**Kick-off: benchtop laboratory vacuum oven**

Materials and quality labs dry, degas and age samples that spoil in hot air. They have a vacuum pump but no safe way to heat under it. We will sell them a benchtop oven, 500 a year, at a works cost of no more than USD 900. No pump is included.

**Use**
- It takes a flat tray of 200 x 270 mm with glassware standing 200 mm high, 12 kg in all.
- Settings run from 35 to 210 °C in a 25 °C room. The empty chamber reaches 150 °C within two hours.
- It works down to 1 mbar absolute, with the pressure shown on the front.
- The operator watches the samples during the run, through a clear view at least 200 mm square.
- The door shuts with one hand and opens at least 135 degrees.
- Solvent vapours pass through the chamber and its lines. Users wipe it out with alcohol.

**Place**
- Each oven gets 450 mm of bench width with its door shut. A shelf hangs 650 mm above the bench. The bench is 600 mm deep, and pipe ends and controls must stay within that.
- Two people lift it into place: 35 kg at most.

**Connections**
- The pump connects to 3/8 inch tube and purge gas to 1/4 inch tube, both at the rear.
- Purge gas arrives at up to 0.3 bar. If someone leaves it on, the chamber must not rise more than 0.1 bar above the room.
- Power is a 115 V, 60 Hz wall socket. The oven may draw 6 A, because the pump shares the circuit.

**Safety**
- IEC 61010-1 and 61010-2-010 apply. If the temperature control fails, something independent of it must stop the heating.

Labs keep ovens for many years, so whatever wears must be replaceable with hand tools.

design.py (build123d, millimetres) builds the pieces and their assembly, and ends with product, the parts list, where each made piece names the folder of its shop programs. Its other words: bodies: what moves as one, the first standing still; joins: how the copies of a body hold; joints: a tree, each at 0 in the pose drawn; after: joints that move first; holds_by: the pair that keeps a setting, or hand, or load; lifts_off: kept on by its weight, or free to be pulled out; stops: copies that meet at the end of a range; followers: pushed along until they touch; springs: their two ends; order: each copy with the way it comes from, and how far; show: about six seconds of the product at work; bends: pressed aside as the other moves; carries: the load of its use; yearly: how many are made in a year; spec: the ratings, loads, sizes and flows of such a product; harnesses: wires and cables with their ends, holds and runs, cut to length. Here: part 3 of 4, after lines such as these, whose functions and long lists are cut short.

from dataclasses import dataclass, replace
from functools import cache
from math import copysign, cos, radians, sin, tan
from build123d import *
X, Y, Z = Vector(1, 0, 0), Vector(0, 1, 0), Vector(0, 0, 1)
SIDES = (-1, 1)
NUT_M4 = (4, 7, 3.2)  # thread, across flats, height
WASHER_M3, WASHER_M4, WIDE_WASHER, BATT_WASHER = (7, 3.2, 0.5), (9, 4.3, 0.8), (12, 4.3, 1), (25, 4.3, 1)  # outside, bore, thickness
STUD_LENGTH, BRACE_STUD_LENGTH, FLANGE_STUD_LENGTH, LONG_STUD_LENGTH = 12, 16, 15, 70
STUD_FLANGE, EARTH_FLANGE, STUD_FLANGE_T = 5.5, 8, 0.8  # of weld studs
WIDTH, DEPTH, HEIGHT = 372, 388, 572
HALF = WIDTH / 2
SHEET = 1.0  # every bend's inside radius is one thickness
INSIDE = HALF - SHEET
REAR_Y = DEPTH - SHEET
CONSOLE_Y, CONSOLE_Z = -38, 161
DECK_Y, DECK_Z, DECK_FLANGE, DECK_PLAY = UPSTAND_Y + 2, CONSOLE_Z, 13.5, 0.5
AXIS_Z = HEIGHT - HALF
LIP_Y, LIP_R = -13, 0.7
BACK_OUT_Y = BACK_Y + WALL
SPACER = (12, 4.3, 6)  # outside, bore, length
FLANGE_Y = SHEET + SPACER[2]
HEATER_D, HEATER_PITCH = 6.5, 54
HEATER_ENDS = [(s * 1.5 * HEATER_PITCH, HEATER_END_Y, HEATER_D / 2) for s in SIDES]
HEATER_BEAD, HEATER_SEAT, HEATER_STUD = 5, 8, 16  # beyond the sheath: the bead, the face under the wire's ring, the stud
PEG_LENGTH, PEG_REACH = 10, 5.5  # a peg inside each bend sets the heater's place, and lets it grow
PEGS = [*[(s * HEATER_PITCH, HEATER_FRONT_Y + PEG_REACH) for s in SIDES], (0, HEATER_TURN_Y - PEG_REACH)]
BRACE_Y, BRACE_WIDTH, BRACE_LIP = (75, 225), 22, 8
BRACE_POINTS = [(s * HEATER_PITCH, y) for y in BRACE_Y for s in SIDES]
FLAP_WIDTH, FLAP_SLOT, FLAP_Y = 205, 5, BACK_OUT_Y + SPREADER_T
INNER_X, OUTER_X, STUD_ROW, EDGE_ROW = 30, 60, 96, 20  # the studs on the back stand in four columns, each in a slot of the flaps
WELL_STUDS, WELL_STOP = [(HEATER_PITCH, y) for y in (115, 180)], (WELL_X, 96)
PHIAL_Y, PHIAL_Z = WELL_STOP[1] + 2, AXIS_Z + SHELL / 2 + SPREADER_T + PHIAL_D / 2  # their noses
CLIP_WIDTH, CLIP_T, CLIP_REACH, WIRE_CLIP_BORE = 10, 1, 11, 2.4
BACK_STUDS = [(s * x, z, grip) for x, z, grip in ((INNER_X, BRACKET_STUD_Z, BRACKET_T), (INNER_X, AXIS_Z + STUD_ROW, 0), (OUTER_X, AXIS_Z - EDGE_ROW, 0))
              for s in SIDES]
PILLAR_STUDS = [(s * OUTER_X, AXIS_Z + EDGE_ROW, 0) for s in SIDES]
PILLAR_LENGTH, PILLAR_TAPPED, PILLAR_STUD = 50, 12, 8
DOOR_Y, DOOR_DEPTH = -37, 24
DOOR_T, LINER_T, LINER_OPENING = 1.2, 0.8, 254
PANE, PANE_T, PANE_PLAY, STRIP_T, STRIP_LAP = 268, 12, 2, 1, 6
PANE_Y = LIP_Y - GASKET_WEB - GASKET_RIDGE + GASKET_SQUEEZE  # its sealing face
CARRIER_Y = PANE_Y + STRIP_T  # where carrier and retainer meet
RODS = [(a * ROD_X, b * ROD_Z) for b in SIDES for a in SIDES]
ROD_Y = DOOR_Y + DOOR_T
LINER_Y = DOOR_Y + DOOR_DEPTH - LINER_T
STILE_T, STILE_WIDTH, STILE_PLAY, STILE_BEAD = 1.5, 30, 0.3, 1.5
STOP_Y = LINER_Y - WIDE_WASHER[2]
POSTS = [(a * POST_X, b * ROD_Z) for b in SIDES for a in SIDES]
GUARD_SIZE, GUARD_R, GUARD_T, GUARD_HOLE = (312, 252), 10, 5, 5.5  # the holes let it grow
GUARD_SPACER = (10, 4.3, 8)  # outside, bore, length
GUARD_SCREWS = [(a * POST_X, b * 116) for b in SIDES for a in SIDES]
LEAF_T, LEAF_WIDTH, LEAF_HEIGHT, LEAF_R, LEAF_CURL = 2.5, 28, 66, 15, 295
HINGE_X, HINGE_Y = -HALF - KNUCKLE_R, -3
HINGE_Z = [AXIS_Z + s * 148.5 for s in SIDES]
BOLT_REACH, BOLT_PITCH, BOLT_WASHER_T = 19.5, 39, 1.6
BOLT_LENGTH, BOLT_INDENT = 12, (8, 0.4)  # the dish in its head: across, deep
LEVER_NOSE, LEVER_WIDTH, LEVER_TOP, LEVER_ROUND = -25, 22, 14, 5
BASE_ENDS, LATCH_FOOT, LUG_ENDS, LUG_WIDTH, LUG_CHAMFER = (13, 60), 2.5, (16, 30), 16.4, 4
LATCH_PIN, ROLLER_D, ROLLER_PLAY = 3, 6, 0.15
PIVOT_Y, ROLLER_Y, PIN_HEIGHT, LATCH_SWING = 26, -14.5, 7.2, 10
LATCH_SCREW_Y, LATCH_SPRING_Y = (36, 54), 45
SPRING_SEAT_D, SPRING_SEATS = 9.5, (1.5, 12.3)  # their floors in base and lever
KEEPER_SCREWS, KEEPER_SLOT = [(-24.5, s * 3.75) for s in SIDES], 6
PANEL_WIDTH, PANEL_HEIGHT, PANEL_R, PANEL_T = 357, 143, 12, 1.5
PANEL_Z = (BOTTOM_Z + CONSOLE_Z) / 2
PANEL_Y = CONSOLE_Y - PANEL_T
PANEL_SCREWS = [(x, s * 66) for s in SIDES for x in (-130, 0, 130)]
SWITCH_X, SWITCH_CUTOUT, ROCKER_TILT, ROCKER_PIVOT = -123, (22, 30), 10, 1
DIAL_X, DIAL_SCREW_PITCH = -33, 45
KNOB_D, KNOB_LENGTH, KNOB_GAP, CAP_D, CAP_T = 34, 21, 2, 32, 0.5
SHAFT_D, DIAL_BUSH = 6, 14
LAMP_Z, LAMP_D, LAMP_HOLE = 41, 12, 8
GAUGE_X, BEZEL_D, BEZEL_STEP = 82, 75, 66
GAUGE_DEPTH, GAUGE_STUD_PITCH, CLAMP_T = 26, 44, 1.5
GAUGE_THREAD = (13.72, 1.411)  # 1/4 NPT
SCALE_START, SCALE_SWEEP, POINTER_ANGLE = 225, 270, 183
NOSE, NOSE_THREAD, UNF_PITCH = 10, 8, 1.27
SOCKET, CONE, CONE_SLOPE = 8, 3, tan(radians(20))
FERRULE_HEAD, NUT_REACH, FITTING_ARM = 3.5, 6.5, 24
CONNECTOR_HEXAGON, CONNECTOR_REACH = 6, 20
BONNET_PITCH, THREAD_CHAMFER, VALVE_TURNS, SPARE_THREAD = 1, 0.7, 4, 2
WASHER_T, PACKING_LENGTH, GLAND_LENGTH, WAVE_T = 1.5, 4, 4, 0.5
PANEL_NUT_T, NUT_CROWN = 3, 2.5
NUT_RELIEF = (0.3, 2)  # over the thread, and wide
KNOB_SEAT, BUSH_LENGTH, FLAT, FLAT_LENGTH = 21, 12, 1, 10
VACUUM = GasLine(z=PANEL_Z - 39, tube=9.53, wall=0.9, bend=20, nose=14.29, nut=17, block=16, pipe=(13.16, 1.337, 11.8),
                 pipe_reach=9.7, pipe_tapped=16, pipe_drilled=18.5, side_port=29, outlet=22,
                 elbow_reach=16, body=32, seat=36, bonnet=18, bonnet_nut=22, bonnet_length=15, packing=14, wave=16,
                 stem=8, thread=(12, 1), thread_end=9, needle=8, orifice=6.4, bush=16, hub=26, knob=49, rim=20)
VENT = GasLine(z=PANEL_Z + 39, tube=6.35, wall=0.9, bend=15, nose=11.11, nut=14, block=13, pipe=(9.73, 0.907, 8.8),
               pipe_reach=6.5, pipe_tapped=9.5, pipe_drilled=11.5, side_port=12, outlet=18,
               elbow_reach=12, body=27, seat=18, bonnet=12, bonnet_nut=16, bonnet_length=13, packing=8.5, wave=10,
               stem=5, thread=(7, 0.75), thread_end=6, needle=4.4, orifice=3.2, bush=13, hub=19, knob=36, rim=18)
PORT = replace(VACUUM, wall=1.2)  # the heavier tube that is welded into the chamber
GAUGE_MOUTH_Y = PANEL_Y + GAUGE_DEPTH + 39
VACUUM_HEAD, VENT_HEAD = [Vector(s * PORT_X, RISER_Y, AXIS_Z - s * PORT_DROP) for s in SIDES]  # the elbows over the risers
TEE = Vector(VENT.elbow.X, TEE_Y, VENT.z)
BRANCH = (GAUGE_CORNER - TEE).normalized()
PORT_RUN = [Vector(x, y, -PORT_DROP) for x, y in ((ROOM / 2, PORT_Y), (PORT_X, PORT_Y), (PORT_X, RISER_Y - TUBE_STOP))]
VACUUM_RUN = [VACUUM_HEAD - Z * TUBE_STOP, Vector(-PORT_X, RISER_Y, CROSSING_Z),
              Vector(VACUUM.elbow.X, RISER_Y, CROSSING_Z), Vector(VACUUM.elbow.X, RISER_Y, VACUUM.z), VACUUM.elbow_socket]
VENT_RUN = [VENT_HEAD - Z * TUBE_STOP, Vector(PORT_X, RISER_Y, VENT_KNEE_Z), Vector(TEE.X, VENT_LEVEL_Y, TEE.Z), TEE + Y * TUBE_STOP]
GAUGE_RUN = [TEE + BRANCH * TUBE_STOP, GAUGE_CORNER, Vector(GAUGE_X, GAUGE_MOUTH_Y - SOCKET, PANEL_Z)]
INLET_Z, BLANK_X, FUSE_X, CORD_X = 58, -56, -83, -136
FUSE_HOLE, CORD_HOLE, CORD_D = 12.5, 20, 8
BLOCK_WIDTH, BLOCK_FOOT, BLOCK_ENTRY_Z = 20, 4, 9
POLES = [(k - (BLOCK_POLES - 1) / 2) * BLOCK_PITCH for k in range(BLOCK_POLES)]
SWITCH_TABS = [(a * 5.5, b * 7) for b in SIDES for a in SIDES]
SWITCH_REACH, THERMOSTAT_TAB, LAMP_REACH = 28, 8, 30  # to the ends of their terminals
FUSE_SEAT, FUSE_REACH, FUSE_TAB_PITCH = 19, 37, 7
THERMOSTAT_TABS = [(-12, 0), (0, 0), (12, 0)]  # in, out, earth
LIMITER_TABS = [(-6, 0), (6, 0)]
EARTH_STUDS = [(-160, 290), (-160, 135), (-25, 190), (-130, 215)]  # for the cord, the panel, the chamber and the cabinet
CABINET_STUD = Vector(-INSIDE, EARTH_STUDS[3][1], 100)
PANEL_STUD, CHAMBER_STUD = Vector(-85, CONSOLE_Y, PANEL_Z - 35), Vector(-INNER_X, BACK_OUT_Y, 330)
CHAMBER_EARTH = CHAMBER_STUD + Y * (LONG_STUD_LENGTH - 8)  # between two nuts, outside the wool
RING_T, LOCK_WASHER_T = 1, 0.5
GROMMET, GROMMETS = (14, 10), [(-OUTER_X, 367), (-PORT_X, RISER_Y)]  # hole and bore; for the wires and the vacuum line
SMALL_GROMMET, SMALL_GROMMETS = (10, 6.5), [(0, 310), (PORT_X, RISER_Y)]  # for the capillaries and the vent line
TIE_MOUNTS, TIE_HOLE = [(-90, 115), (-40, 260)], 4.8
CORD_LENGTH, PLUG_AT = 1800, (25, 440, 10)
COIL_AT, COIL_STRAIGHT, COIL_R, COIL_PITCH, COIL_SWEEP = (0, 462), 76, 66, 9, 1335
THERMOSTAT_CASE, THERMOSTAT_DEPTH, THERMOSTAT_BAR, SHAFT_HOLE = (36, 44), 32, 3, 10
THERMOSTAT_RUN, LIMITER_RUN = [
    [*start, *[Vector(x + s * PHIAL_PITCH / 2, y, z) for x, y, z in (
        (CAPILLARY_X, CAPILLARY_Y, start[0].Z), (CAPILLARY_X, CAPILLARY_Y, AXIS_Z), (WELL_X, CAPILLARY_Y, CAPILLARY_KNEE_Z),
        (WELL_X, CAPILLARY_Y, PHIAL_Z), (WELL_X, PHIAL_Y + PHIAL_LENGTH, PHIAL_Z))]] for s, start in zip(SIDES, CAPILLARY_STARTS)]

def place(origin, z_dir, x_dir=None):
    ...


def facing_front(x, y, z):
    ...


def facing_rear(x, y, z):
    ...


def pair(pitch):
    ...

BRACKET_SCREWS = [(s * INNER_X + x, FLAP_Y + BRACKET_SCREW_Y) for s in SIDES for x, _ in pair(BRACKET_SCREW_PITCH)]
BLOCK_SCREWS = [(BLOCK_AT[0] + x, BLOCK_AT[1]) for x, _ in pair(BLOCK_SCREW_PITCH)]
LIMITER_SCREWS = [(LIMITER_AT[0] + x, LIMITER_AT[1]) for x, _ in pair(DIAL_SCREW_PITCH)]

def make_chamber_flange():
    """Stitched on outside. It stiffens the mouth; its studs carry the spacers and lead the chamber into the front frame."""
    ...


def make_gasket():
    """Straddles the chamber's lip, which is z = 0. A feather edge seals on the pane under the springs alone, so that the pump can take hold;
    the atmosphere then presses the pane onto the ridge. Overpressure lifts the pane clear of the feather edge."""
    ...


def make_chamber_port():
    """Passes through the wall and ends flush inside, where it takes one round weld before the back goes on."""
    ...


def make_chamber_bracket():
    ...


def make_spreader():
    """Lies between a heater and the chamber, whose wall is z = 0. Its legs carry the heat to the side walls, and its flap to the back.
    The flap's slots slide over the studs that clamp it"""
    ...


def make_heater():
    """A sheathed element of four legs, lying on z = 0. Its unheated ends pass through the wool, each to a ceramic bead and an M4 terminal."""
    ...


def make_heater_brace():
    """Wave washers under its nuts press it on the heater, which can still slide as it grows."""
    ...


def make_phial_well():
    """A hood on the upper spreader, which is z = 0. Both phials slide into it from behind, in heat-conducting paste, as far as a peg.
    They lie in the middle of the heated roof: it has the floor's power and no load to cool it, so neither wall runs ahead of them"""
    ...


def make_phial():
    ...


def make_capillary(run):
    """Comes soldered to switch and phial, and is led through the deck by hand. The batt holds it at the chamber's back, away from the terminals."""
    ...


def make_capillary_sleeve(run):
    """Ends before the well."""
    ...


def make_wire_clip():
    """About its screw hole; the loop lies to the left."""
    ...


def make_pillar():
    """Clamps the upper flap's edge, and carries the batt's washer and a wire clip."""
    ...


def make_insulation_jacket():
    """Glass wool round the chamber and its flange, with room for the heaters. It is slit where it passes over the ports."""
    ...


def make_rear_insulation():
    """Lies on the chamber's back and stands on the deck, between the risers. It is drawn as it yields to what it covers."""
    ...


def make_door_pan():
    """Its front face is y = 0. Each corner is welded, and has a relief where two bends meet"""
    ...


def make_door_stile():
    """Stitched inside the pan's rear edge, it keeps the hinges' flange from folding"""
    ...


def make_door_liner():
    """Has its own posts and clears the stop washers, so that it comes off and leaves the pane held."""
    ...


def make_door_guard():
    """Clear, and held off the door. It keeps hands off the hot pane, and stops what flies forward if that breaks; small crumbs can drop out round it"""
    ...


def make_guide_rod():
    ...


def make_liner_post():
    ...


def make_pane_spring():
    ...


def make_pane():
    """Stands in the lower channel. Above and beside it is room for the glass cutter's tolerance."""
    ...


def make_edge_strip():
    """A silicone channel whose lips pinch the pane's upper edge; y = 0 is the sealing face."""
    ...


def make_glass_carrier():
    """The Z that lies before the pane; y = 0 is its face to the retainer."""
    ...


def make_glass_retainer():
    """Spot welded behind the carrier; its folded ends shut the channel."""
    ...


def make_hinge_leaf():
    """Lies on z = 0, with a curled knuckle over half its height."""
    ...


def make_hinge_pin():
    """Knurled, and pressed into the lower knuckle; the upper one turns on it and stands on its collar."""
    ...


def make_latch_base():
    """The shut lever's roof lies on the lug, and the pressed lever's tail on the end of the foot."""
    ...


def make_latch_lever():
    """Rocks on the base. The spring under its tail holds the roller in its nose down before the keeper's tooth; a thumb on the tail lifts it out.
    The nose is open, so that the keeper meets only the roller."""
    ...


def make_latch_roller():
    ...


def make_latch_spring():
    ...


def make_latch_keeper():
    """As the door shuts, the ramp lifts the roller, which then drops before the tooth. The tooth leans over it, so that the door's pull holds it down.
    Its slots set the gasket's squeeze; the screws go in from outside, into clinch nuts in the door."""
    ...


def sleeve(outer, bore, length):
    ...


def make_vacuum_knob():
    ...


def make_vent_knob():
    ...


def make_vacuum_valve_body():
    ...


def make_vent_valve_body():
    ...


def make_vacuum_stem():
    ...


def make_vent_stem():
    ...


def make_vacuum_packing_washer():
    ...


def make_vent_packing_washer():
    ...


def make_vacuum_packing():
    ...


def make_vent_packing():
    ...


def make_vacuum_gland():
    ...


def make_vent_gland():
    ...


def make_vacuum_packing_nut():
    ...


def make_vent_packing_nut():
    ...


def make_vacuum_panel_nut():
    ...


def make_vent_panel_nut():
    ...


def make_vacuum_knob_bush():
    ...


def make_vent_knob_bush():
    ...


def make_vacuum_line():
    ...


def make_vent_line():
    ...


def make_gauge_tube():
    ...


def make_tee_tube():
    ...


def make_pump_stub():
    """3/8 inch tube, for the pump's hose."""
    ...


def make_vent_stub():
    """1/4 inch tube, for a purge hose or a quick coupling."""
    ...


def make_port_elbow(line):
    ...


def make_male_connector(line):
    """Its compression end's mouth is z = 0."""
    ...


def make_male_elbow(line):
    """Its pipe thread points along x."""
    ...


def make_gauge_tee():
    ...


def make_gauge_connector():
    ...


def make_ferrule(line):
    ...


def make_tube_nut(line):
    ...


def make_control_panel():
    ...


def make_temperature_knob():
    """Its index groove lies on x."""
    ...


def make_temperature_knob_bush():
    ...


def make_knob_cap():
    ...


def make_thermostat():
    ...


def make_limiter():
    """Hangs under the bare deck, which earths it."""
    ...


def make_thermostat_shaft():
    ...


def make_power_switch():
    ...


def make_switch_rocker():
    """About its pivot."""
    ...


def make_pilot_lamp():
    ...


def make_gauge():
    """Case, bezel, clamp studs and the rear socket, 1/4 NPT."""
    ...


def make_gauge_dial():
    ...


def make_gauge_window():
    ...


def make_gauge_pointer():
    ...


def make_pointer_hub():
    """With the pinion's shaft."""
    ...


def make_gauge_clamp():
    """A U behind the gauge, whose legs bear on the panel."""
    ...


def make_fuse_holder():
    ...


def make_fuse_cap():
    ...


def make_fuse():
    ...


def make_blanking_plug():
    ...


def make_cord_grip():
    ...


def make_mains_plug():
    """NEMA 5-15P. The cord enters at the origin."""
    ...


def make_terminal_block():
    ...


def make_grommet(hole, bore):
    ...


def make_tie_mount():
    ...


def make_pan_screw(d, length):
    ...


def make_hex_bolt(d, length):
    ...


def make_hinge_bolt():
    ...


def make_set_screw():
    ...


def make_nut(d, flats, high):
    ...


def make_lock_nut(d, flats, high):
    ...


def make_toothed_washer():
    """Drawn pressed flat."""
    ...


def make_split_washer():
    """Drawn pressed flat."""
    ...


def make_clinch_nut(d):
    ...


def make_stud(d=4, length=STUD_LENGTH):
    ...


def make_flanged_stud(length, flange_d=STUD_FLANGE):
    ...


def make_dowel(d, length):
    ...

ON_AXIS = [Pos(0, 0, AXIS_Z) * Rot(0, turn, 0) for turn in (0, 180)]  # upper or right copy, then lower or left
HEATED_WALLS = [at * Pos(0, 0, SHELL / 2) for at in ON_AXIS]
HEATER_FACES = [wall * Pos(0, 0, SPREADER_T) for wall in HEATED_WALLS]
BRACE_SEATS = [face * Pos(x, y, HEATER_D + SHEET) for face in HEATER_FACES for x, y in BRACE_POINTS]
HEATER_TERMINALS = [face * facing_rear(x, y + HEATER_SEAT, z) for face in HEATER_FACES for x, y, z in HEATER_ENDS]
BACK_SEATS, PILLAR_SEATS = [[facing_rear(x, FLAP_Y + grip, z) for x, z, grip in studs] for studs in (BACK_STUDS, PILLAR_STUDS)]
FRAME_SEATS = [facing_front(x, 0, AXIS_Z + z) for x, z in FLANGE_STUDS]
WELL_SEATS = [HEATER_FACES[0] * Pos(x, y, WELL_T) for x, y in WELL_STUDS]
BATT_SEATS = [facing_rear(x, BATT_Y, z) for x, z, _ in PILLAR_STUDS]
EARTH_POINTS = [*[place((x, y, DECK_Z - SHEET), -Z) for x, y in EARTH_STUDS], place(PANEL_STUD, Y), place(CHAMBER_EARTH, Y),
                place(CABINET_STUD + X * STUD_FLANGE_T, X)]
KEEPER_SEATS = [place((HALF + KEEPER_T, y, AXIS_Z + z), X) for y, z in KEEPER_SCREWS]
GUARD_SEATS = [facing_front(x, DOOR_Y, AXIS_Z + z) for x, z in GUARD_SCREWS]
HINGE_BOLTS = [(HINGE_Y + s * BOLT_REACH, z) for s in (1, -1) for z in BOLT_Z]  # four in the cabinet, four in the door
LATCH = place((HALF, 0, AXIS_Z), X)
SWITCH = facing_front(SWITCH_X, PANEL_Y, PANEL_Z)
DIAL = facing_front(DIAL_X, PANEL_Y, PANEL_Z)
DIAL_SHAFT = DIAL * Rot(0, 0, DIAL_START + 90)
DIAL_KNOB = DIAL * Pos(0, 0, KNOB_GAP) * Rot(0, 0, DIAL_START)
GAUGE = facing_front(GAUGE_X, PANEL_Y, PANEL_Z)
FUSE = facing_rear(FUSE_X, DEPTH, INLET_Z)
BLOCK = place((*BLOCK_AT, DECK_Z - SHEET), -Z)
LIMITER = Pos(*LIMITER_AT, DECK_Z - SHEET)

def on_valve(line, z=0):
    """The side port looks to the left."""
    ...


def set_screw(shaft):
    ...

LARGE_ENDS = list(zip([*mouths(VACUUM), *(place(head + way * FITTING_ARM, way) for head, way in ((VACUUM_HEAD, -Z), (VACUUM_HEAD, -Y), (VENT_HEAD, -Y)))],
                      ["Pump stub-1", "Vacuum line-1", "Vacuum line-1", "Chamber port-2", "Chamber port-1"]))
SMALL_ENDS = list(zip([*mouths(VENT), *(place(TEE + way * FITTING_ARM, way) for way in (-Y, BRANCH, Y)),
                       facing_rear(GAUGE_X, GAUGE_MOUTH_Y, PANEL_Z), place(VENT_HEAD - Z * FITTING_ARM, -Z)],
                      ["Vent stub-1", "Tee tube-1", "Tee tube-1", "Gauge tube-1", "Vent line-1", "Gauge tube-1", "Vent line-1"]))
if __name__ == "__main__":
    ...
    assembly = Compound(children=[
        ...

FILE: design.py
        facing_rear(0, FLANGE_Y, AXIS_Z) * make_chamber_flange(),  # Chamber flange-1
        *[at * Pos(0, 0, -FLANGE_Y) * make_stud(4, FLANGE_STUD_LENGTH) for at in FRAME_SEATS],  # Flange stud
        *[at * Pos(0, 0, -FLANGE_Y) * sleeve(*SPACER) for at in FRAME_SEATS],  # Flange spacer
        facing_front(0, LIP_Y, AXIS_Z) * make_gasket(),  # Gasket-1
        *[at * Pos(PORT_RUN[0]) * make_chamber_port() for at in ON_AXIS],  # Chamber port
        *[facing_rear(x, BACK_OUT_Y, z) * make_stud() for x, z, _ in BACK_STUDS + PILLAR_STUDS],  # Weld stud
        *[HEATED_WALLS[0] * Pos(x, y, 0) * make_stud() for x, y in WELL_STUDS],  # Weld stud
        place(CHAMBER_STUD, Y) * make_stud(4, LONG_STUD_LENGTH),  # Chamber earth stud-1
        *[at * sleeve(*WIDE_WASHER) for at in BACK_SEATS + WELL_SEATS + FRAME_SEATS + PILLAR_SEATS],  # Stud washer
        *[at * Pos(0, 0, WIDE_WASHER[2]) * make_lock_nut(*NUT_M4) for at in BACK_SEATS + WELL_SEATS + FRAME_SEATS],  # Stud nut
        *[at * Pos(0, 0, WIDE_WASHER[2]) * make_pillar() for at in PILLAR_SEATS],  # Pillar
        *[Pos(s * INNER_X, FLAP_Y, DECK_Z) * make_chamber_bracket() for s in SIDES],  # Chamber bracket
        *[place((x, y, DECK_Z - SHEET), -Z) * make_pan_screw(3.5, 9.5) for x, y in BRACKET_SCREWS],  # Bracket screw
        *[wall * make_spreader() for wall in HEATED_WALLS],  # Spreader
        *[face * make_heater() for face in HEATER_FACES],  # Heater
        *[wall * Pos(x, y, 0) * make_flanged_stud(PEG_LENGTH) for wall in HEATED_WALLS for x, y in PEGS],  # Heater peg
        HEATED_WALLS[0] * Pos(*WELL_STOP, 0) * make_flanged_stud(PEG_LENGTH),  # Heater peg-7
        *[wall * Pos(x, y, 0) * make_flanged_stud(BRACE_STUD_LENGTH) for wall in HEATED_WALLS for x, y in BRACE_POINTS],  # Brace stud
        *[face * Pos(0, y, HEATER_D) * make_heater_brace() for face in HEATER_FACES for y in BRACE_Y],  # Heater brace
        *[at * sleeve(*WASHER_M4[:2], WAVE_T) for at in BRACE_SEATS],  # Brace spring
        *[at * Pos(0, 0, WAVE_T) * make_lock_nut(*NUT_M4) for at in BRACE_SEATS],  # Brace nut
        *[at * Pos(0, 0, RING_T) * make_toothed_washer() for at in HEATER_TERMINALS],  # Terminal washer
        *[at * Pos(0, 0, RING_T + LOCK_WASHER_T) * make_nut(*NUT_M4) for at in HEATER_TERMINALS],  # Terminal nut
        HEATER_FACES[0] * make_phial_well(),  # Phial well-1
        facing_rear(THERMOSTAT_RUN[-1].X, PHIAL_Y, PHIAL_Z) * make_phial(),  # Thermostat phial-1
        Pos(THERMOSTAT_RUN[0]) * make_capillary(THERMOSTAT_RUN),  # Thermostat capillary-1
        Pos(THERMOSTAT_RUN[0]) * make_capillary_sleeve(THERMOSTAT_RUN),  # Capillary sleeve-1
        LIMITER * make_limiter(),  # Limiter-1
        *[Pos(x, y, DECK_Z) * make_pan_screw(4, 8) for x, y in LIMITER_SCREWS],  # Limiter screw
        facing_rear(LIMITER_RUN[-1].X, PHIAL_Y, PHIAL_Z) * make_phial(),  # Limiter phial-1
        Pos(LIMITER_RUN[0]) * make_capillary(LIMITER_RUN),  # Limiter capillary-1
        Pos(LIMITER_RUN[0]) * make_capillary_sleeve(LIMITER_RUN),  # Limiter sleeve-1
        Pos(0, 0, AXIS_Z) * make_insulation_jacket(),  # Insulation jacket-1
        Pos(0, 0, AXIS_Z) * make_rear_insulation(),  # Rear insulation-1
        *[at * sleeve(*BATT_WASHER) for at in BATT_SEATS],  # Batt washer
        *[at * Pos(0, 0, BATT_WASHER[2]) * make_wire_clip() for at in BATT_SEATS],  # Wire clip
        *[at * Pos(0, 0, BATT_WASHER[2] + CLIP_T) * make_lock_nut(*NUT_M4) for at in BATT_SEATS],  # Clip nut

        Pos(0, DOOR_Y, AXIS_Z) * make_door_pan(),  # Door pan-1
        facing_front(DOOR_T + STILE_WIDTH / 2 - HALF, LINER_Y - STILE_BEAD, AXIS_Z) * make_door_stile(),  # Door stile-1
        facing_rear(0, LINER_Y, AXIS_Z) * make_door_liner(),  # Door liner-1
        *[facing_rear(x, ROD_Y, AXIS_Z + z) * make_guide_rod() for x, z in RODS],  # Guide rod
        *[facing_rear(x, ROD_Y, AXIS_Z + z) * make_pane_spring() for x, z in RODS],  # Pane spring
        *[facing_rear(x, STOP_Y, AXIS_Z + z) * sleeve(*WIDE_WASHER) for x, z in RODS],  # Stop washer
        *[facing_rear(x, LINER_Y, AXIS_Z + z) * make_pan_screw(4, 8) for x, z in RODS],  # Stop screw
        *[facing_rear(x, ROD_Y, AXIS_Z + z) * make_liner_post() for x, z in POSTS],  # Liner post
        *[facing_rear(x, LINER_Y + LINER_T, AXIS_Z + z) * make_pan_screw(4, 8) for x, z in POSTS],  # Liner screw
        facing_front(0, DOOR_Y - GUARD_SPACER[2], AXIS_Z) * make_door_guard(),  # Door guard-1
        *[at * sleeve(*GUARD_SPACER) for at in GUARD_SEATS],  # Guard spacer
        *[at * Pos(0, 0, GUARD_SPACER[2] + GUARD_T) * sleeve(*WIDE_WASHER) for at in GUARD_SEATS],  # Guard washer
        *[at * Pos(0, 0, GUARD_SPACER[2] + GUARD_T + WIDE_WASHER[2]) * make_pan_screw(4, 20) for at in GUARD_SEATS],  # Guard screw
        *[facing_rear(x, ROD_Y, AXIS_Z + z) * make_clinch_nut(4) for x, z in GUARD_SCREWS],  # Guard nut
        facing_front(0, PANE_Y, AXIS_Z - PANE_PLAY / 2) * make_pane(),  # Pane-1
        *[Pos(0, PANE_Y, -PANE_PLAY / 2) * at * make_edge_strip() for at in ON_AXIS],  # Edge strip
        *[at * Pos(0, CARRIER_Y, 0) * make_glass_carrier() for at in ON_AXIS],  # Glass carrier
        *[at * Pos(0, CARRIER_Y, 0) * make_glass_retainer() for at in ON_AXIS],  # Glass retainer
        *[place((-HALF, HINGE_Y, z), -X, way) * make_hinge_leaf() for way in (Y, -Y) for z in HINGE_Z],  # Hinge leaf
        *[Pos(HINGE_X, HINGE_Y, z) * make_hinge_pin() for z in HINGE_Z],  # Hinge pin
        *[place((-HALF - LEAF_T, y, z), -X) * make_split_washer() for y, z in HINGE_BOLTS],  # Hinge washer
        *[place((-HALF - LEAF_T - BOLT_WASHER_T, y, z), -X, Z) * make_hinge_bolt() for y, z in HINGE_BOLTS],  # Hinge bolt
        *[place((-HALF + (2 * SHEET if y > 0 else DOOR_T), y, z), X) * make_clinch_nut(6) for y, z in HINGE_BOLTS],  # Hinge nut
        LATCH * make_latch_base(),  # Latch base-1
        *[LATCH * Pos(y, 0, LATCH_FOOT) * make_toothed_washer() for y in LATCH_SCREW_Y],  # Latch washer
        *[LATCH * Pos(y, 0, LATCH_FOOT + LOCK_WASHER_T) * make_hex_bolt(4, 8) for y in LATCH_SCREW_Y],  # Latch screw
        *[place((INSIDE, y, AXIS_Z), -X) * make_clinch_nut(4) for y in LATCH_SCREW_Y],  # Latch nut
        LATCH * Pos(LATCH_SPRING_Y, 0, SPRING_SEATS[0]) * make_latch_spring(),  # Latch spring-1
        LATCH * make_latch_lever(),  # Latch lever-1
        *[LATCH * place((x, -LEVER_WIDTH / 2, PIN_HEIGHT), Y) * make_dowel(LATCH_PIN, LEVER_WIDTH) for x in (PIVOT_Y, ROLLER_Y)],  # Lever pin
        LATCH * place((ROLLER_Y, -LUG_WIDTH / 2, PIN_HEIGHT), Y) * make_latch_roller(),  # Latch roller-1

        LATCH * make_latch_keeper(),  # Latch keeper-1
        *[at * sleeve(*WASHER_M3) for at in KEEPER_SEATS],  # Keeper washer
        *[at * Pos(0, 0, WASHER_M3[2]) * make_pan_screw(3, 8) for at in KEEPER_SEATS],  # Keeper screw
        *[place((HALF - DOOR_T, y, AXIS_Z + z), -X) * make_clinch_nut(3) for y, z in KEEPER_SCREWS],  # Keeper nut

        facing_front(0, CONSOLE_Y, PANEL_Z) * make_control_panel(),  # Control panel-1
        *[facing_front(x, PANEL_Y, PANEL_Z + z) * make_pan_screw(3.5, 9.5) for x, z in PANEL_SCREWS],  # Panel screw
        place(PANEL_STUD, Y) * make_stud(),  # Panel earth stud-1
        SWITCH * make_power_switch(),  # Power switch-1
        SWITCH * Pos(0, 0, -ROCKER_PIVOT) * Rot(-ROCKER_TILT, 0, 0) * make_switch_rocker(),  # Switch rocker-1
        facing_front(DIAL_X, PANEL_Y, LAMP_Z) * make_pilot_lamp(),  # Pilot lamp-1
        DIAL * make_thermostat(),  # Thermostat-1
        DIAL_SHAFT * make_thermostat_shaft(),  # Thermostat shaft-1
        *[DIAL * Pos(x, 0, 0) * make_pan_screw(4, 8) for x, _ in pair(DIAL_SCREW_PITCH)],  # Thermostat screw
        DIAL_KNOB * make_temperature_knob(),  # Temperature knob-1
        DIAL_SHAFT * Pos(0, 0, KNOB_GAP) * make_temperature_knob_bush(),  # Temperature knob bush-1
        DIAL_KNOB * Pos(0, 0, KNOB_LENGTH - CAP_T) * make_knob_cap(),  # Knob cap-1
        DIAL_SHAFT * Pos(0, 0, KNOB_GAP) * set_screw(SHAFT_D) * make_set_screw(),  # Set screw-1
        GAUGE * make_gauge(),  # Gauge-1
        GAUGE * make_gauge_dial(),  # Gauge dial-1
        GAUGE * make_gauge_window(),  # Gauge window-1
        GAUGE * Rot(0, 0, POINTER_ANGLE) * make_gauge_pointer(),  # Gauge pointer-1
        GAUGE * make_pointer_hub(),  # Pointer hub-1
        GAUGE * Pos(0, 0, -GAUGE_DEPTH) * make_gauge_clamp(),  # Gauge clamp-1
        *[GAUGE * place((x, 0, -GAUGE_DEPTH - CLAMP_T), -Z) * make_nut(*NUT_M4) for x, _ in pair(GAUGE_STUD_PITCH)],  # Gauge nut

        on_valve(VACUUM) * make_vacuum_valve_body(),  # Vacuum valve body-1
        on_valve(VACUUM) * make_vacuum_stem(),  # Vacuum stem-1
        on_valve(VACUUM, VACUUM.ledge) * make_vacuum_packing_washer(),  # Vacuum packing washer-1
        on_valve(VACUUM, VACUUM.ledge + WASHER_T) * make_vacuum_packing(),  # Vacuum packing-1
        on_valve(VACUUM, VACUUM.ledge + WASHER_T + PACKING_LENGTH) * make_vacuum_gland(),  # Vacuum gland-1
        on_valve(VACUUM, VACUUM.gland_top) * sleeve(VACUUM.wave, 8.4, WAVE_T),  # Vacuum packing spring-1
        on_valve(VACUUM, VACUUM.gland_top + WAVE_T) * make_vacuum_packing_nut(),  # Vacuum packing nut-1
        on_valve(VACUUM, PANEL_T) * make_vacuum_panel_nut(),  # Vacuum panel nut-1
        on_valve(VACUUM, KNOB_SEAT) * make_vacuum_knob(),  # Vacuum knob-1
        on_valve(VACUUM, KNOB_SEAT) * make_vacuum_knob_bush(),  # Vacuum knob bush-1
        on_valve(VENT) * make_vent_valve_body(),  # Vent valve body-1
        on_valve(VENT) * make_vent_stem(),  # Vent stem-1
        on_valve(VENT, VENT.ledge) * make_vent_packing_washer(),  # Vent packing washer-1
        on_valve(VENT, VENT.ledge + WASHER_T) * make_vent_packing(),  # Vent packing-1
        on_valve(VENT, VENT.ledge + WASHER_T + PACKING_LENGTH) * make_vent_gland(),  # Vent gland-1
        on_valve(VENT, VENT.gland_top) * sleeve(VENT.wave, 5.3, WAVE_T),  # Vent packing spring-1
        on_valve(VENT, VENT.gland_top + WAVE_T) * make_vent_packing_nut(),  # Vent packing nut-1
        on_valve(VENT, PANEL_T) * make_vent_panel_nut(),  # Vent panel nut-1
        on_valve(VENT, KNOB_SEAT) * make_vent_knob(),  # Vent knob-1
        on_valve(VENT, KNOB_SEAT) * make_vent_knob_bush(),  # Vent knob bush-1
        *[on_valve(line, KNOB_SEAT) * set_screw(line.stem) * make_set_screw() for line in (VACUUM, VENT)],  # Set screw
        Pos(VACUUM.elbow) * make_male_elbow(VACUUM),  # Vacuum elbow-1
        Pos(VENT.elbow) * make_male_elbow(VENT),  # Vent elbow-1
        place(VACUUM.mouth, Y, Z) * make_male_connector(VACUUM),  # Vacuum connector-1
        place(VENT.mouth, Y, Z) * make_male_connector(VENT),  # Vent connector-1
        Pos(VACUUM_HEAD) * make_port_elbow(VACUUM),  # Vacuum port elbow-1
        Pos(VENT_HEAD) * make_port_elbow(VENT),  # Vent port elbow-1
        place(TEE, Y, BRANCH) * make_gauge_tee(),  # Gauge tee-1
        facing_rear(GAUGE_X, GAUGE_MOUTH_Y, PANEL_Z) * make_gauge_connector(),  # Gauge connector-1
        *[at * make_ferrule(VACUUM) for at, _ in LARGE_ENDS],  # Large ferrule
        *[at * make_tube_nut(VACUUM) for at, _ in LARGE_ENDS],  # Large tube nut
        *[at * make_ferrule(VENT) for at, _ in SMALL_ENDS],  # Small ferrule
        *[at * make_tube_nut(VENT) for at, _ in SMALL_ENDS],  # Small tube nut
        Pos(VACUUM_RUN[0]) * make_vacuum_line(),  # Vacuum line-1
        Pos(VENT_RUN[0]) * make_vent_line(),  # Vent line-1
        Pos(GAUGE_RUN[0]) * make_gauge_tube(),  # Gauge tube-1
        place(VENT.elbow_socket, Y) * make_tee_tube(),  # Tee tube-1
        place(VACUUM.mouth - Y * SOCKET, Y) * make_pump_stub(),  # Pump stub-1
        place(VENT.mouth - Y * SOCKET, Y) * make_vent_stub(),  # Vent stub-1

        FUSE * make_fuse_holder(),  # Fuse holder-1
        FUSE * make_fuse_cap(),  # Fuse cap-1
        FUSE * Pos(0, 0, -FUSE_SEAT) * make_fuse(),  # Fuse-1
        facing_front(FUSE_X, REAR_Y, INLET_Z) * make_nut(12, 18, 6),  # Fuse holder nut-1
        facing_rear(BLANK_X, DEPTH, INLET_Z) * make_blanking_plug(),  # Blanking plug-1
        facing_rear(CORD_X, DEPTH, INLET_Z) * make_cord_grip(),  # Cord grip-1
        place(PLUG_AT, -X) * make_mains_plug(),  # Mains plug-1
        BLOCK * make_terminal_block(),  # Terminal block-1
        *[place((x, y, DECK_Z - SHEET - BLOCK_FOOT), -Z) * make_pan_screw(3.5, 9.5) for x, y in BLOCK_SCREWS],  # Block screw
        *[place((x, y, DECK_Z), -Z) * make_stud() for x, y in EARTH_STUDS],  # Earth stud
        place(CABINET_STUD, X) * make_flanged_stud(STUD_LENGTH, EARTH_FLANGE),  # Cabinet earth stud-1
        *[at * Pos(0, 0, RING_T) * make_toothed_washer() for at in EARTH_POINTS],  # Earth washer
        *[at * Pos(0, 0, RING_T + LOCK_WASHER_T) * make_nut(*NUT_M4) for at in EARTH_POINTS],  # Earth nut
        place(CHAMBER_EARTH, -Y) * make_nut(*NUT_M4),  # Backing nut-1
        *[Pos(x, y, DECK_Z) * make_grommet(*GROMMET) for x, y in GROMMETS],  # Grommet
        *[Pos(x, y, DECK_Z) * make_grommet(*SMALL_GROMMET) for x, y in SMALL_GROMMETS],  # Small grommet
        *[place((x, y, DECK_Z - SHEET), -Z) * make_tie_mount() for x, y in TIE_MOUNTS],  # Tie mount
    ])


# ---------------------------------------------------------------- product

GREY = "#8f9094 paint"
STEEL, GALVANISED, STAINLESS, BRASS = "steel DC01", "galvanised steel DX51D", "stainless steel 304", "brass C360"
FITTING = ("stainless steel 316", "stainless steel")
LINES = {"Vacuum": VACUUM, "Vent": VENT}
THERMOSTAT = "capillary thermostat 30 to 220 C, 250 V 16 A, phial 4 x 110, capillary in silicone glass sleeving"
CUT_OUT = "capillary thermal cut-out 240 C, 250 V 16 A, fail-safe, manual reset, phial 4 x 110, capillary in silicone glass sleeving"
LEVELLING_FOOT = "levelling foot 25 with a non-slip sole, stud M6 x 16"
ROCKER_SWITCH = "lit two-pole rocker switch 250 V 16 A, snap-in 22 x 30"
HOT_RING, HOT_WIRE = "ring M4 bare nickel-plated", "AWG18 {} nickel-plated PTFE 260 C"
DIAL_GAUGE = "Bourdon vacuum gauge, size 63, 0 to -1 bar, rear 1/4 NPT, with panel bezel 75 and clamp studs, for a 64 hole"


def made(name, material, finish, **more):
    return {name: {"folder": name.lower().replace(" ", "_"), "material": material, "finish": finish, **more}}


def bought(what, material, finish, grams, **more):
    return {"bought": what, "material": material, "finish": finish, "grams": grams, **more}


def thread(male, d, pitch, start, end, way=Z, at=(0, 0, 0)):
    return {"male": male, "d": d, "pitch": pitch, "from": Vector(at) + way * start, "to": Vector(at) + way * end}


def nose_thread(line, mouth=0, way=Z):
    return thread(True, line.nose, UNF_PITCH, mouth, mouth - NOSE_THREAD, way)


def weld_stud(kind, length, grade, material, finish, grams):
    return bought(f"{kind} M4 x {length}, {grade}", material, finish, grams, threads=[thread(True, 4, 0.7, 0.5, length)])


def copies(name, last, first=1):
    return [f"{name}-{k}" for k in range(first, last + 1)]


def put(what, way=None, travel=None, **more):
    return {"put": [what] if isinstance(what, str) else what, **({"from": way, "travel": travel} if travel else {}), **more}


def group(name, *steps):
    return {"group": name, "steps": list(steps)}


def valve_pieces(name):
    line = LINES[name]
    return {
        **made(f"{name} valve body", BRASS, "brass", threads=[
            thread(True, line.bonnet, BONNET_PITCH, PANEL_T, line.bonnet_length), thread(False, *line.thread, line.ledge, -line.thread_end - SPARE_THREAD),
            *[thread(False, *line.pipe[:2], 0, line.pipe_tapped, way, mouth) for mouth, way in line.ports]]),
        **made(f"{name} stem", "stainless steel 303", "stainless steel", threads=[thread(True, *line.thread, line.stem_shoulder, -line.thread_end)]),
        **made(f"{name} packing washer", BRASS, "brass"), **made(f"{name} packing", "PTFE", "white plastic"), **made(f"{name} gland", BRASS, "brass"),
        f"{name} packing spring": {"bought": f"DIN137 M{line.stem}"},
        **made(f"{name} packing nut", BRASS, "brass", threads=[thread(False, line.bonnet, BONNET_PITCH, -line.skirt, -NUT_RELIEF[1])]),
        **made(f"{name} panel nut", BRASS, "brass", threads=[thread(False, line.bonnet, BONNET_PITCH, 0, PANEL_NUT_T)]),
        **made(f"{name} knob", "bakelite", "black plastic"), **made(f"{name} knob bush", BRASS, "brass"),
        **made(f"{name} line", STAINLESS, "stainless steel"),
    }


def fitting_pieces(name, size, line, inch, pipe, grams):
    """Cones and ferrules are all of 316: a ferrule must be harder than the tube that it bites, and no harder than the cone that closes it."""
    return {
        f"{name} elbow": bought(f"male elbow, {inch} tube x R {pipe}, with thread sealant", *FITTING, grams, threads=[
            nose_thread(line, FITTING_ARM, Y), thread(True, *line.pipe[:2], line.block / 2, line.elbow_reach + line.pipe_reach, X)]),
        f"{name} connector": bought(f"male connector, {inch} tube x R {pipe}, with thread sealant", *FITTING, grams / 2, threads=[
            nose_thread(line), thread(True, *line.pipe[:2], -NOSE - CONNECTOR_HEXAGON, -CONNECTOR_REACH - line.pipe_reach)]),
        f"{name} port elbow": bought(f"union elbow, 3/8 tube x {inch} tube", *FITTING, 44, threads=[
            nose_thread(PORT, FITTING_ARM, -Y), nose_thread(line, FITTING_ARM, -Z)]),
        f"{size} ferrule": bought(f"compression ferrule for {inch} tube", *FITTING, 1),
        f"{size} tube nut": bought(f"compression nut for {inch} tube", *FITTING, grams / 4, threads=[
            thread(False, line.nose, UNF_PITCH, -NUT_REACH, FERRULE_HEAD)]),
    }


def nut_on(size, k, way):
    return [put(f"{size} ferrule-{k}", way, 10), put(f"{size} tube nut-{k}", way, 15)]


def stud_nuts(first, count=2, way=Y):
    return [put(copies(name, first + count - 1, first), way, 20) for name in ("Stud washer", "Stud nut")]


def heater_steps(k, way):
    return [put(copies(name, k * each, (k - 1) * each + 1), way, 30) for name, each in (("Heater", 1), ("Heater brace", 2), ("Brace spring", 4), ("Brace nut", 4))]


def valve_steps(name, size):
    return group(f"{name} valve", put(f"{name} valve body-1"), put(f"{name} stem-1", -Y, 50),
                 *[put(f"{name} {piece}-1", -Y, 35) for piece in ("packing washer", "packing", "gland", "packing spring")],
                 put(f"{name} elbow-1", -X, 15), put(f"{name} connector-1", Y, 15), *nut_on(size, 1, Y), *nut_on(size, 2, Y))


def knob_steps(name, screw, way, *more):
    return [group(f"{name} knob", put(f"{name} knob bush-1"), put(f"{name} knob-1", -Y, 20), *more),
            put(f"@{name} knob", -Y, 20), put(f"Set screw-{screw}", way, 20)]


def wire_end(on, by, frame, points, out):
    """Terminals 1, 2, ... at these points of a piece."""
    pins = [(frame * Pos(*p)).position for p in points]
    return {"on": on, "by": by, "at": sum(pins, Vector()) / len(pins), "out": out, "pins": {str(k): p for k, p in enumerate(pins, 1)}}


def block_end(poles, out):
    return wire_end("Terminal block-1", "ferrule", BLOCK, [(x, -out.Y * BLOCK_WIDTH / 2, BLOCK_ENTRY_Z) for x in poles], out)


def earth_end(k, out=X):
    return {"on": f"Earth stud-{k}", "by": "ring M4", "at": [*EARTH_STUDS[k - 1], DECK_Z - SHEET], "out": out, "row": -Z}


def on_coil(turn):
    """A point of the cord, so many degrees clockwise from the coil's left end."""
    r, angle = COIL_R - COIL_PITCH * turn / 360, radians(180 - turn)
    return [COIL_AT[0] + copysign(COIL_STRAIGHT / 2, cos(angle)) + r * cos(angle), COIL_AT[1] + r * sin(angle), CORD_D / 2]


def heater_end(k, out):
    """Terminals 1 and 2 are the upper heater's, left and right; 3 and 4 the lower one's, right and left."""
    return {"on": f"Heater-{(k + 1) // 2}", "by": HOT_RING, "at": HEATER_TERMINALS[k - 1].position, "out": out, "row": Y}


def wire_clip(k):
    loop = BATT_SEATS[k - 1] * Pos(-CLIP_REACH, 0, BATT_WASHER[2] + (WIRE_CLIP_BORE + CLIP_T) / 2)
    return {"by": f"Wire clip-{k}", "at": loop.position, "along": Z}


def sleeved(*via):
    return {"via": list(via), "cover": "white sleeve"}


def tie(k):
    return {"tie": f"Tie mount-{k}", "at": [*TIE_MOUNTS[k - 1], DECK_Z - 10], "along": Y}


# Supply: 115 V, 60 Hz, 4.8 A from a wall socket, by the cord and a fuse of T 6.3 A (Mains).
# The lit switch breaks both poles; the thermostat switches the live side, and the lamp lies across its load (Controls).
# Limiter, upper heater and lower heater lie in series, 24 ohms and 550 W (Heating, Link): neither heater can run without the other,
# so the two phials, which lie between the legs of the upper one, guard both. The valves are worked by hand.
# The deck is the earth star: panel, thermostat, chamber and cabinet are each wired to it. Rear panel, floor and hinges lie metal to metal.
# The cord's earth core lies in a loop: should the cord slip in its grip, neutral and live come taut first, and the earth last.
# The block's poles are: fused live LF, neutral N, switched neutral NS, heat H.
# All terminals above the deck lie behind the wool. The sleeves are of glass braid.
HARNESSES = [
    {"name": "Mains", "after": "Mains plug-1",
     "ends": {"plug": {"on": "Mains plug-1", "by": "mould", "at": PLUG_AT, "out": X},
              "strip": {"by": "strip", "at": [CORD_X, DEPTH - 28, INLET_Z], "along": -Y},
              "fuse": wire_end("Fuse holder-1", "spade 4.8", FUSE, [(x, 0, -FUSE_REACH) for x, _ in pair(FUSE_TAB_PITCH)], -Y),
              "block": block_end(POLES[:2], Y), "earth": earth_end(1, -Y)},
     "holds": {"grip": {"by": "Cord grip-1", "at": [CORD_X, DEPTH - 3, INLET_Z], "along": Y}, "fork": {"at": [-120, 285, 85], "along": Y}},
     "runs": [["plug", CORD_LENGTH, *map(on_coil, range(COIL_SWEEP, 0, -30)), "grip", 25, "strip"], sleeved("strip", 90, "fork", 130, "block"),
              sleeved("fork", 80, "fuse"), ["fork", 190, [-150, 235, 95], [-160, 235, 145], "earth"]],
     "cables": [{"kind": "3x0.82 mains cable", "d": CORD_D, "from": "plug", "to": "strip",
                 "cores": [["L", "1", "1", "black", 4.8], ["N", "2", "2", "white", 4.8], ["PE", "3", "3", "green-yellow", 0]]}],
     "wires": [["L", "strip.1", "fuse.1", "AWG18 black", 4.8], ["LF", "fuse.2", "block.1", "AWG18 black", 4.8],
               ["N", "strip.2", "block.2", "AWG18 white", 4.8], ["PE", "strip.3", "earth.1", "AWG18 green-yellow"]]},
    {"name": "Controls", "after": "Mains plug-1",
     "ends": {"block": block_end(POLES, -Y), "earth": earth_end(2),
              "panel": {"on": "Panel earth stud-1", "by": "ring M4", "at": PANEL_STUD, "out": Z, "row": Y},
              "switch": wire_end("Power switch-1", "spade 6.3", SWITCH, [(x, y, -SWITCH_REACH) for x, y in SWITCH_TABS], Y),
              "stat": wire_end("Thermostat-1", "spade 6.3", DIAL, [(x, y, -PANEL_T - THERMOSTAT_DEPTH - THERMOSTAT_TAB) for x, y in THERMOSTAT_TABS], Y),
              "lamp": wire_end("Pilot lamp-1", "lead", facing_front(DIAL_X, PANEL_Y, LAMP_Z), [(x, 0, -LAMP_REACH) for x, _ in pair(3)], Y)},
     "holds": {"tie": tie(1), "fork": {"at": [-80, 65, 110], "along": Y}},
     "runs": [["block", 42, "tie", 75, "fork", 90, "switch"], ["fork", 80, "stat"], ["fork", 125, "lamp"], ["fork", 125, "panel"], ["earth", 75, "tie"]],
     "wires": [["LF", "block.1", "switch.1", "AWG18 black", 4.8], ["N", "block.2", "switch.2", "AWG18 white", 4.8],
               ["LS", "switch.3", "stat.1", "AWG18 brown", 4.8], ["NS", "switch.4", "block.3", "AWG18 grey", 4.8],
               ["H", "stat.2", "block.4", "AWG18 red", 4.8], *[["PE", "earth.1", end, "AWG18 green-yellow"] for end in ("stat.3", "panel.1")],
               ["H", "lamp.1", "block.4", "AWG22 red", 0.002], ["NS", "lamp.2", "block.3", "AWG22 grey", 0.002]]},
    {"name": "Heating", "after": "Mains plug-1",
     "ends": {"block": block_end(POLES[2:], Y), "earth": earth_end(3, Y),
              "chamber": {"on": "Chamber earth stud-1", "by": HOT_RING, "at": CHAMBER_EARTH, "out": -Z, "row": Y},
              "limiter": wire_end("Limiter-1", "spade 6.3", LIMITER, [(x, y, -THERMOSTAT_DEPTH - THERMOSTAT_TAB) for x, y in LIMITER_TABS], -Z),
              "top": heater_end(1, -Z), "bottom": heater_end(4, -Z)},
     "holds": {"tie": tie(2), "earth fork": {"at": [-42, 240, 150], "along": Y}, "clip": wire_clip(1),
               "low fork": {"at": [*GROMMETS[0], 205], "along": Z}, "limiter fork": {"at": [*GROMMETS[0], 140], "along": Z}},
     "runs": [["block", 70, "earth fork", 21, "tie"], sleeved("tie", 125, "limiter fork", 66, [*GROMMETS[0], DECK_Z], "low fork", 202, "clip", 104, "top"),
              ["limiter", 140, "limiter fork"], ["earth", 48, "earth fork"], ["low fork", 125, "chamber"], sleeved("low fork", 56, "bottom")],
     "wires": [["H", "block.2", "limiter.1", HOT_WIRE.format("red"), 4.8], ["HL", "limiter.2", "top.1", HOT_WIRE.format("red"), 4.8],
               ["NS", "block.1", "bottom.1", HOT_WIRE.format("white"), 4.8], ["PE", "earth.1", "chamber.1", HOT_WIRE.format("green-yellow")]]},
    {"name": "Link", "after": "Mains plug-1",
     "ends": {"top": heater_end(2, -Z), "bottom": heater_end(3, Z)},
     "holds": {"clip": wire_clip(2)},
     "runs": [sleeved("top", 92, "clip", 132, "bottom")],
     "wires": [["HM", "top.1", "bottom.1", HOT_WIRE.format("black"), 4.8]]},
    {"name": "Bond", "after": "Mains plug-1",
     "ends": {"earth": earth_end(4, -X), "cabinet": {"on": "Cabinet earth stud-1", "by": "ring M4", "at": EARTH_POINTS[-1].position, "out": Z, "row": X}},
     "runs": [["earth", 65, "cabinet"]],
     "wires": [["PE", "earth.1", "cabinet.1", "AWG18 green-yellow"]]},
]

# The studs and pegs that are welded to the chamber
ON_ROOF = [*copies("Brace stud", 4), *copies("Heater peg", 3), "Heater peg-7", *copies("Weld stud", 10, 9)]
ON_FLOOR = [*copies("Brace stud", 8, 5), *copies("Heater peg", 6, 4)]
ON_BACK = [*copies("Weld stud", 8), "Chamber earth stud-1"]

product = {
    "name": "Benchtop laboratory vacuum oven",
    "yearly": 500,
    "pieces": {
        **made("Cover", STEEL, GREY), **made("Right side", STEEL, GREY), **made("Front frame", STEEL, GREY), **made("Console", STEEL, GREY),
        **made("Rear wall", STEEL, GREY), **made("Rear panel", STEEL, GREY), **made("Foot rail", STEEL, GREY),
        **made("Floor", GALVANISED, "zinc steel"), **made("Deck", GALVANISED, "zinc steel"),
        **made("Chamber half", STAINLESS, "stainless steel"), **made("Chamber back", STAINLESS, "stainless steel"),
        **made("Chamber flange", STAINLESS, "stainless steel"), **made("Chamber bracket", STAINLESS, "stainless steel"),
        **made("Chamber port", STAINLESS, "stainless steel"), **made("Heater brace", STAINLESS, "stainless steel"),
        **made("Spreader", "aluminium 1050-H14", "aluminium"), **made("Phial well", "aluminium 1050-H14", "aluminium"),
        **made("Gasket", "silicone", "black rubber"),  # 70 Shore A, post-cured, rated 230 C
        **made("Door pan", STEEL, GREY), **made("Door stile", STEEL, GREY), **made("Door liner", STEEL, GREY), **made("Liner post", STAINLESS, "stainless steel"),
        **made("Guide rod", STAINLESS, "stainless steel"), **made("Pane spring", STAINLESS, "stainless steel"), **made("Edge strip", "silicone", "black rubber"),
        **made("Glass carrier", STAINLESS, "stainless steel"), **made("Glass retainer", STAINLESS, "stainless steel"),
        **made("Hinge leaf", STEEL, "chrome"), **made("Hinge pin", "stainless steel 303", "stainless steel"),
        **made("Latch base", BRASS, "chrome"), **made("Latch lever", BRASS, "chrome"),
        **made("Latch roller", BRASS, "brass"), **made("Latch spring", STAINLESS, "stainless steel"),
        **made("Latch keeper", "stainless steel 303", "stainless steel"),
        **made("Control panel", "aluminium 5052-H32", "#1b1b1c paint"), **made("Gauge clamp", GALVANISED, "zinc steel"),
        **made("Temperature knob", "bakelite", "black plastic"), **made("Temperature knob bush", BRASS, "brass"),
        **made("Knob cap", "aluminium 5052-H32", "aluminium"),
        **valve_pieces("Vacuum"), **valve_pieces("Vent"),
        **made("Gauge tube", STAINLESS, "stainless steel"), **made("Tee tube", STAINLESS, "stainless steel"),
        **made("Pump stub", STAINLESS, "stainless steel"), **made("Vent stub", STAINLESS, "stainless steel"),

        **fitting_pieces("Vacuum", "Large", VACUUM, "3/8", "1/4", 44), **fitting_pieces("Vent", "Small", VENT, "1/4", "1/8", 28),
        "Gauge tee": bought("union tee for 1/4 tube", *FITTING, 35, threads=[nose_thread(VENT, FITTING_ARM, way) for way in (Z, -Z, X)]),
        "Gauge connector": bought("female connector, 1/4 tube x 1/4 NPT", *FITTING, 36,
                                  threads=[nose_thread(VENT), thread(False, *GAUGE_THREAD, -28, -16)]),
        "Gauge": bought(DIAL_GAUGE, "stainless steel", "chrome", 130, threads=[
            thread(True, *GAUGE_THREAD, -GAUGE_DEPTH - 8, -GAUGE_DEPTH - 21),
            *[thread(True, 4, 0.7, -GAUGE_DEPTH, -GAUGE_DEPTH - 12, at=at) for at in pair(GAUGE_STUD_PITCH)]]),
        "Gauge dial": bought(DIAL_GAUGE, "aluminium", "white paint", 5),
        "Gauge window": bought(DIAL_GAUGE, "PC", "clear", 7),
        "Gauge pointer": bought(DIAL_GAUGE, "aluminium", "black paint", 0.3),
        "Pointer hub": bought(DIAL_GAUGE, "brass", "brass", 0.2),
        "Pane": bought("tempered glass pane 268 x 268 x 12, ground edges", "glass", "clear", 2150),
        "Door guard": bought("clear polycarbonate sheet 312 x 252 x 5, cut and drilled", "PC", "clear", 471),
        "Guard spacer": bought("round spacer 10 x 4.3 x 8, A2", STAINLESS, "stainless steel", 4),
        "Heater": bought("sheathed tubular heater 60 V 300 W, ends unheated for 85, M4 terminals", "stainless steel", "blackened steel", 212,
                         threads=[thread(True, 4, 0.7, HEATER_SEAT, HEATER_STUD, Y, end) for end in HEATER_ENDS]),
        "Limiter": bought(CUT_OUT, "steel", "zinc steel", 70, threads=[thread(False, 4, 0.7, 0, -THERMOSTAT_BAR, at=at) for at in pair(DIAL_SCREW_PITCH)]),
        "Limiter phial": bought(CUT_OUT, "copper", "copper", 7),
        "Limiter capillary": bought(CUT_OUT, "copper", "copper", 4.5, flexible=True),
        "Limiter sleeve": bought(CUT_OUT, "silicone", "#a8452f rubber", 2),
        "Thermostat": bought(THERMOSTAT, "steel", "zinc steel", 75,
                             threads=[thread(False, 4, 0.7, -PANEL_T, -PANEL_T - THERMOSTAT_BAR, at=at) for at in pair(DIAL_SCREW_PITCH)]),
        "Thermostat shaft": bought(THERMOSTAT, "steel", "zinc steel", 6),
        "Thermostat phial": bought(THERMOSTAT, "copper", "copper", 7),
        "Thermostat capillary": bought(THERMOSTAT, "copper", "copper", 7.5, flexible=True),
        "Capillary sleeve": bought(THERMOSTAT, "silicone", "#a8452f rubber", 3),
        "Hinge bolt": bought("indented hexagon head screw with cross recess M6 x 12, 8.8, zinc plated", "steel", "zinc steel", 4.6,
                             threads=[thread(True, 6, 1, 0, -BOLT_LENGTH)]),
        "Hinge washer": bought("lock washer DIN 127 B6, A2", STAINLESS, "stainless steel", 0.8),
        **dict.fromkeys(("Earth washer", "Latch washer", "Terminal washer"), bought("toothed lock washer DIN 6797 A4.3, A2", STAINLESS, "stainless steel", 0.1)),
        **dict.fromkeys(("Stud nut", "Brace nut", "Clip nut"), bought("all-metal lock nut DIN 980 V M4, A2", STAINLESS, "stainless steel", 0.9,
                                                                      threads=[thread(False, 4, 0.7, 0, 4.2)])),
        **dict.fromkeys(("Stud washer", "Stop washer", "Guard washer"), bought("wide washer DIN 9021 4.3, A2", STAINLESS, "stainless steel", 0.8)),
        **dict.fromkeys(("Terminal nut", "Backing nut"), bought("stainless hexagon nut DIN 934 M4", STAINLESS, "stainless steel", 0.8,
                                                                threads=[thread(False, 4, 0.7, 0, NUT_M4[2])])),
        "Brace spring": bought("DIN137 M4", "stainless spring steel 301", "stainless steel", 0.2),
        "Flange spacer": bought("mica laminate spacer 12 x 4.3 x 6, 500 C", "mica sheet", "#a89f8a plastic", 1.3),
        "Batt washer": bought("fender washer 4.3 x 25 x 1, A2", STAINLESS, "stainless steel", 3.8),
        "Pillar": bought("hexagon spacer M4 x 50, male and female, A2", STAINLESS, "stainless steel", 16, threads=[
            thread(False, 4, 0.7, 0, PILLAR_TAPPED), thread(True, 4, 0.7, PILLAR_LENGTH, PILLAR_LENGTH + PILLAR_STUD)]),
        "Wire clip": bought("P-clip 2.4 x 10, stainless", STAINLESS, "stainless steel", 1.5),
        "Insulation jacket": bought("glass wool jacket, 32 kg/m3, 540 C, cut to shape", "glass wool", "#e3cf7a paint", 630),
        "Rear insulation": bought("glass wool batt, 32 kg/m3, 540 C, cut to shape", "glass wool", "#e3cf7a paint", 175),
        "Power switch": bought(ROCKER_SWITCH, "PA6", "black plastic", 14),
        "Switch rocker": bought(ROCKER_SWITCH, "PC", "#12a578 plastic", 3),
        "Pilot lamp": bought("neon indicator 125 V 0.2 W, snap-in, with leads", "PC", "#10281e plastic", 4),
        "Fuse holder": bought("panel fuse holder for 5 x 20, 250 V 10 A", "bakelite", "black plastic", 8,
                              threads=[thread(True, 12, 1, 0, -11), thread(False, 9, 1, 4, -2)]),
        "Fuse cap": bought("slotted cap of the fuse holder", "bakelite", "black plastic", 2, threads=[thread(True, 9, 1, 4, -1)]),
        "Fuse": bought("fuse 5 x 20, T 6.3 A 250 V", "ceramic", "white plastic", 1),
        "Blanking plug": bought("snap-in blanking plug for a 12.5 hole", "PA6", "black plastic", 1),
        "Cord grip": bought("snap-in strain relief bushing for an 8 mm cord", "PA6", "black plastic", 5),
        "Mains plug": bought("moulded mains plug NEMA 5-15P, 125 V, of the cord set", "PVC", "black plastic", 30),
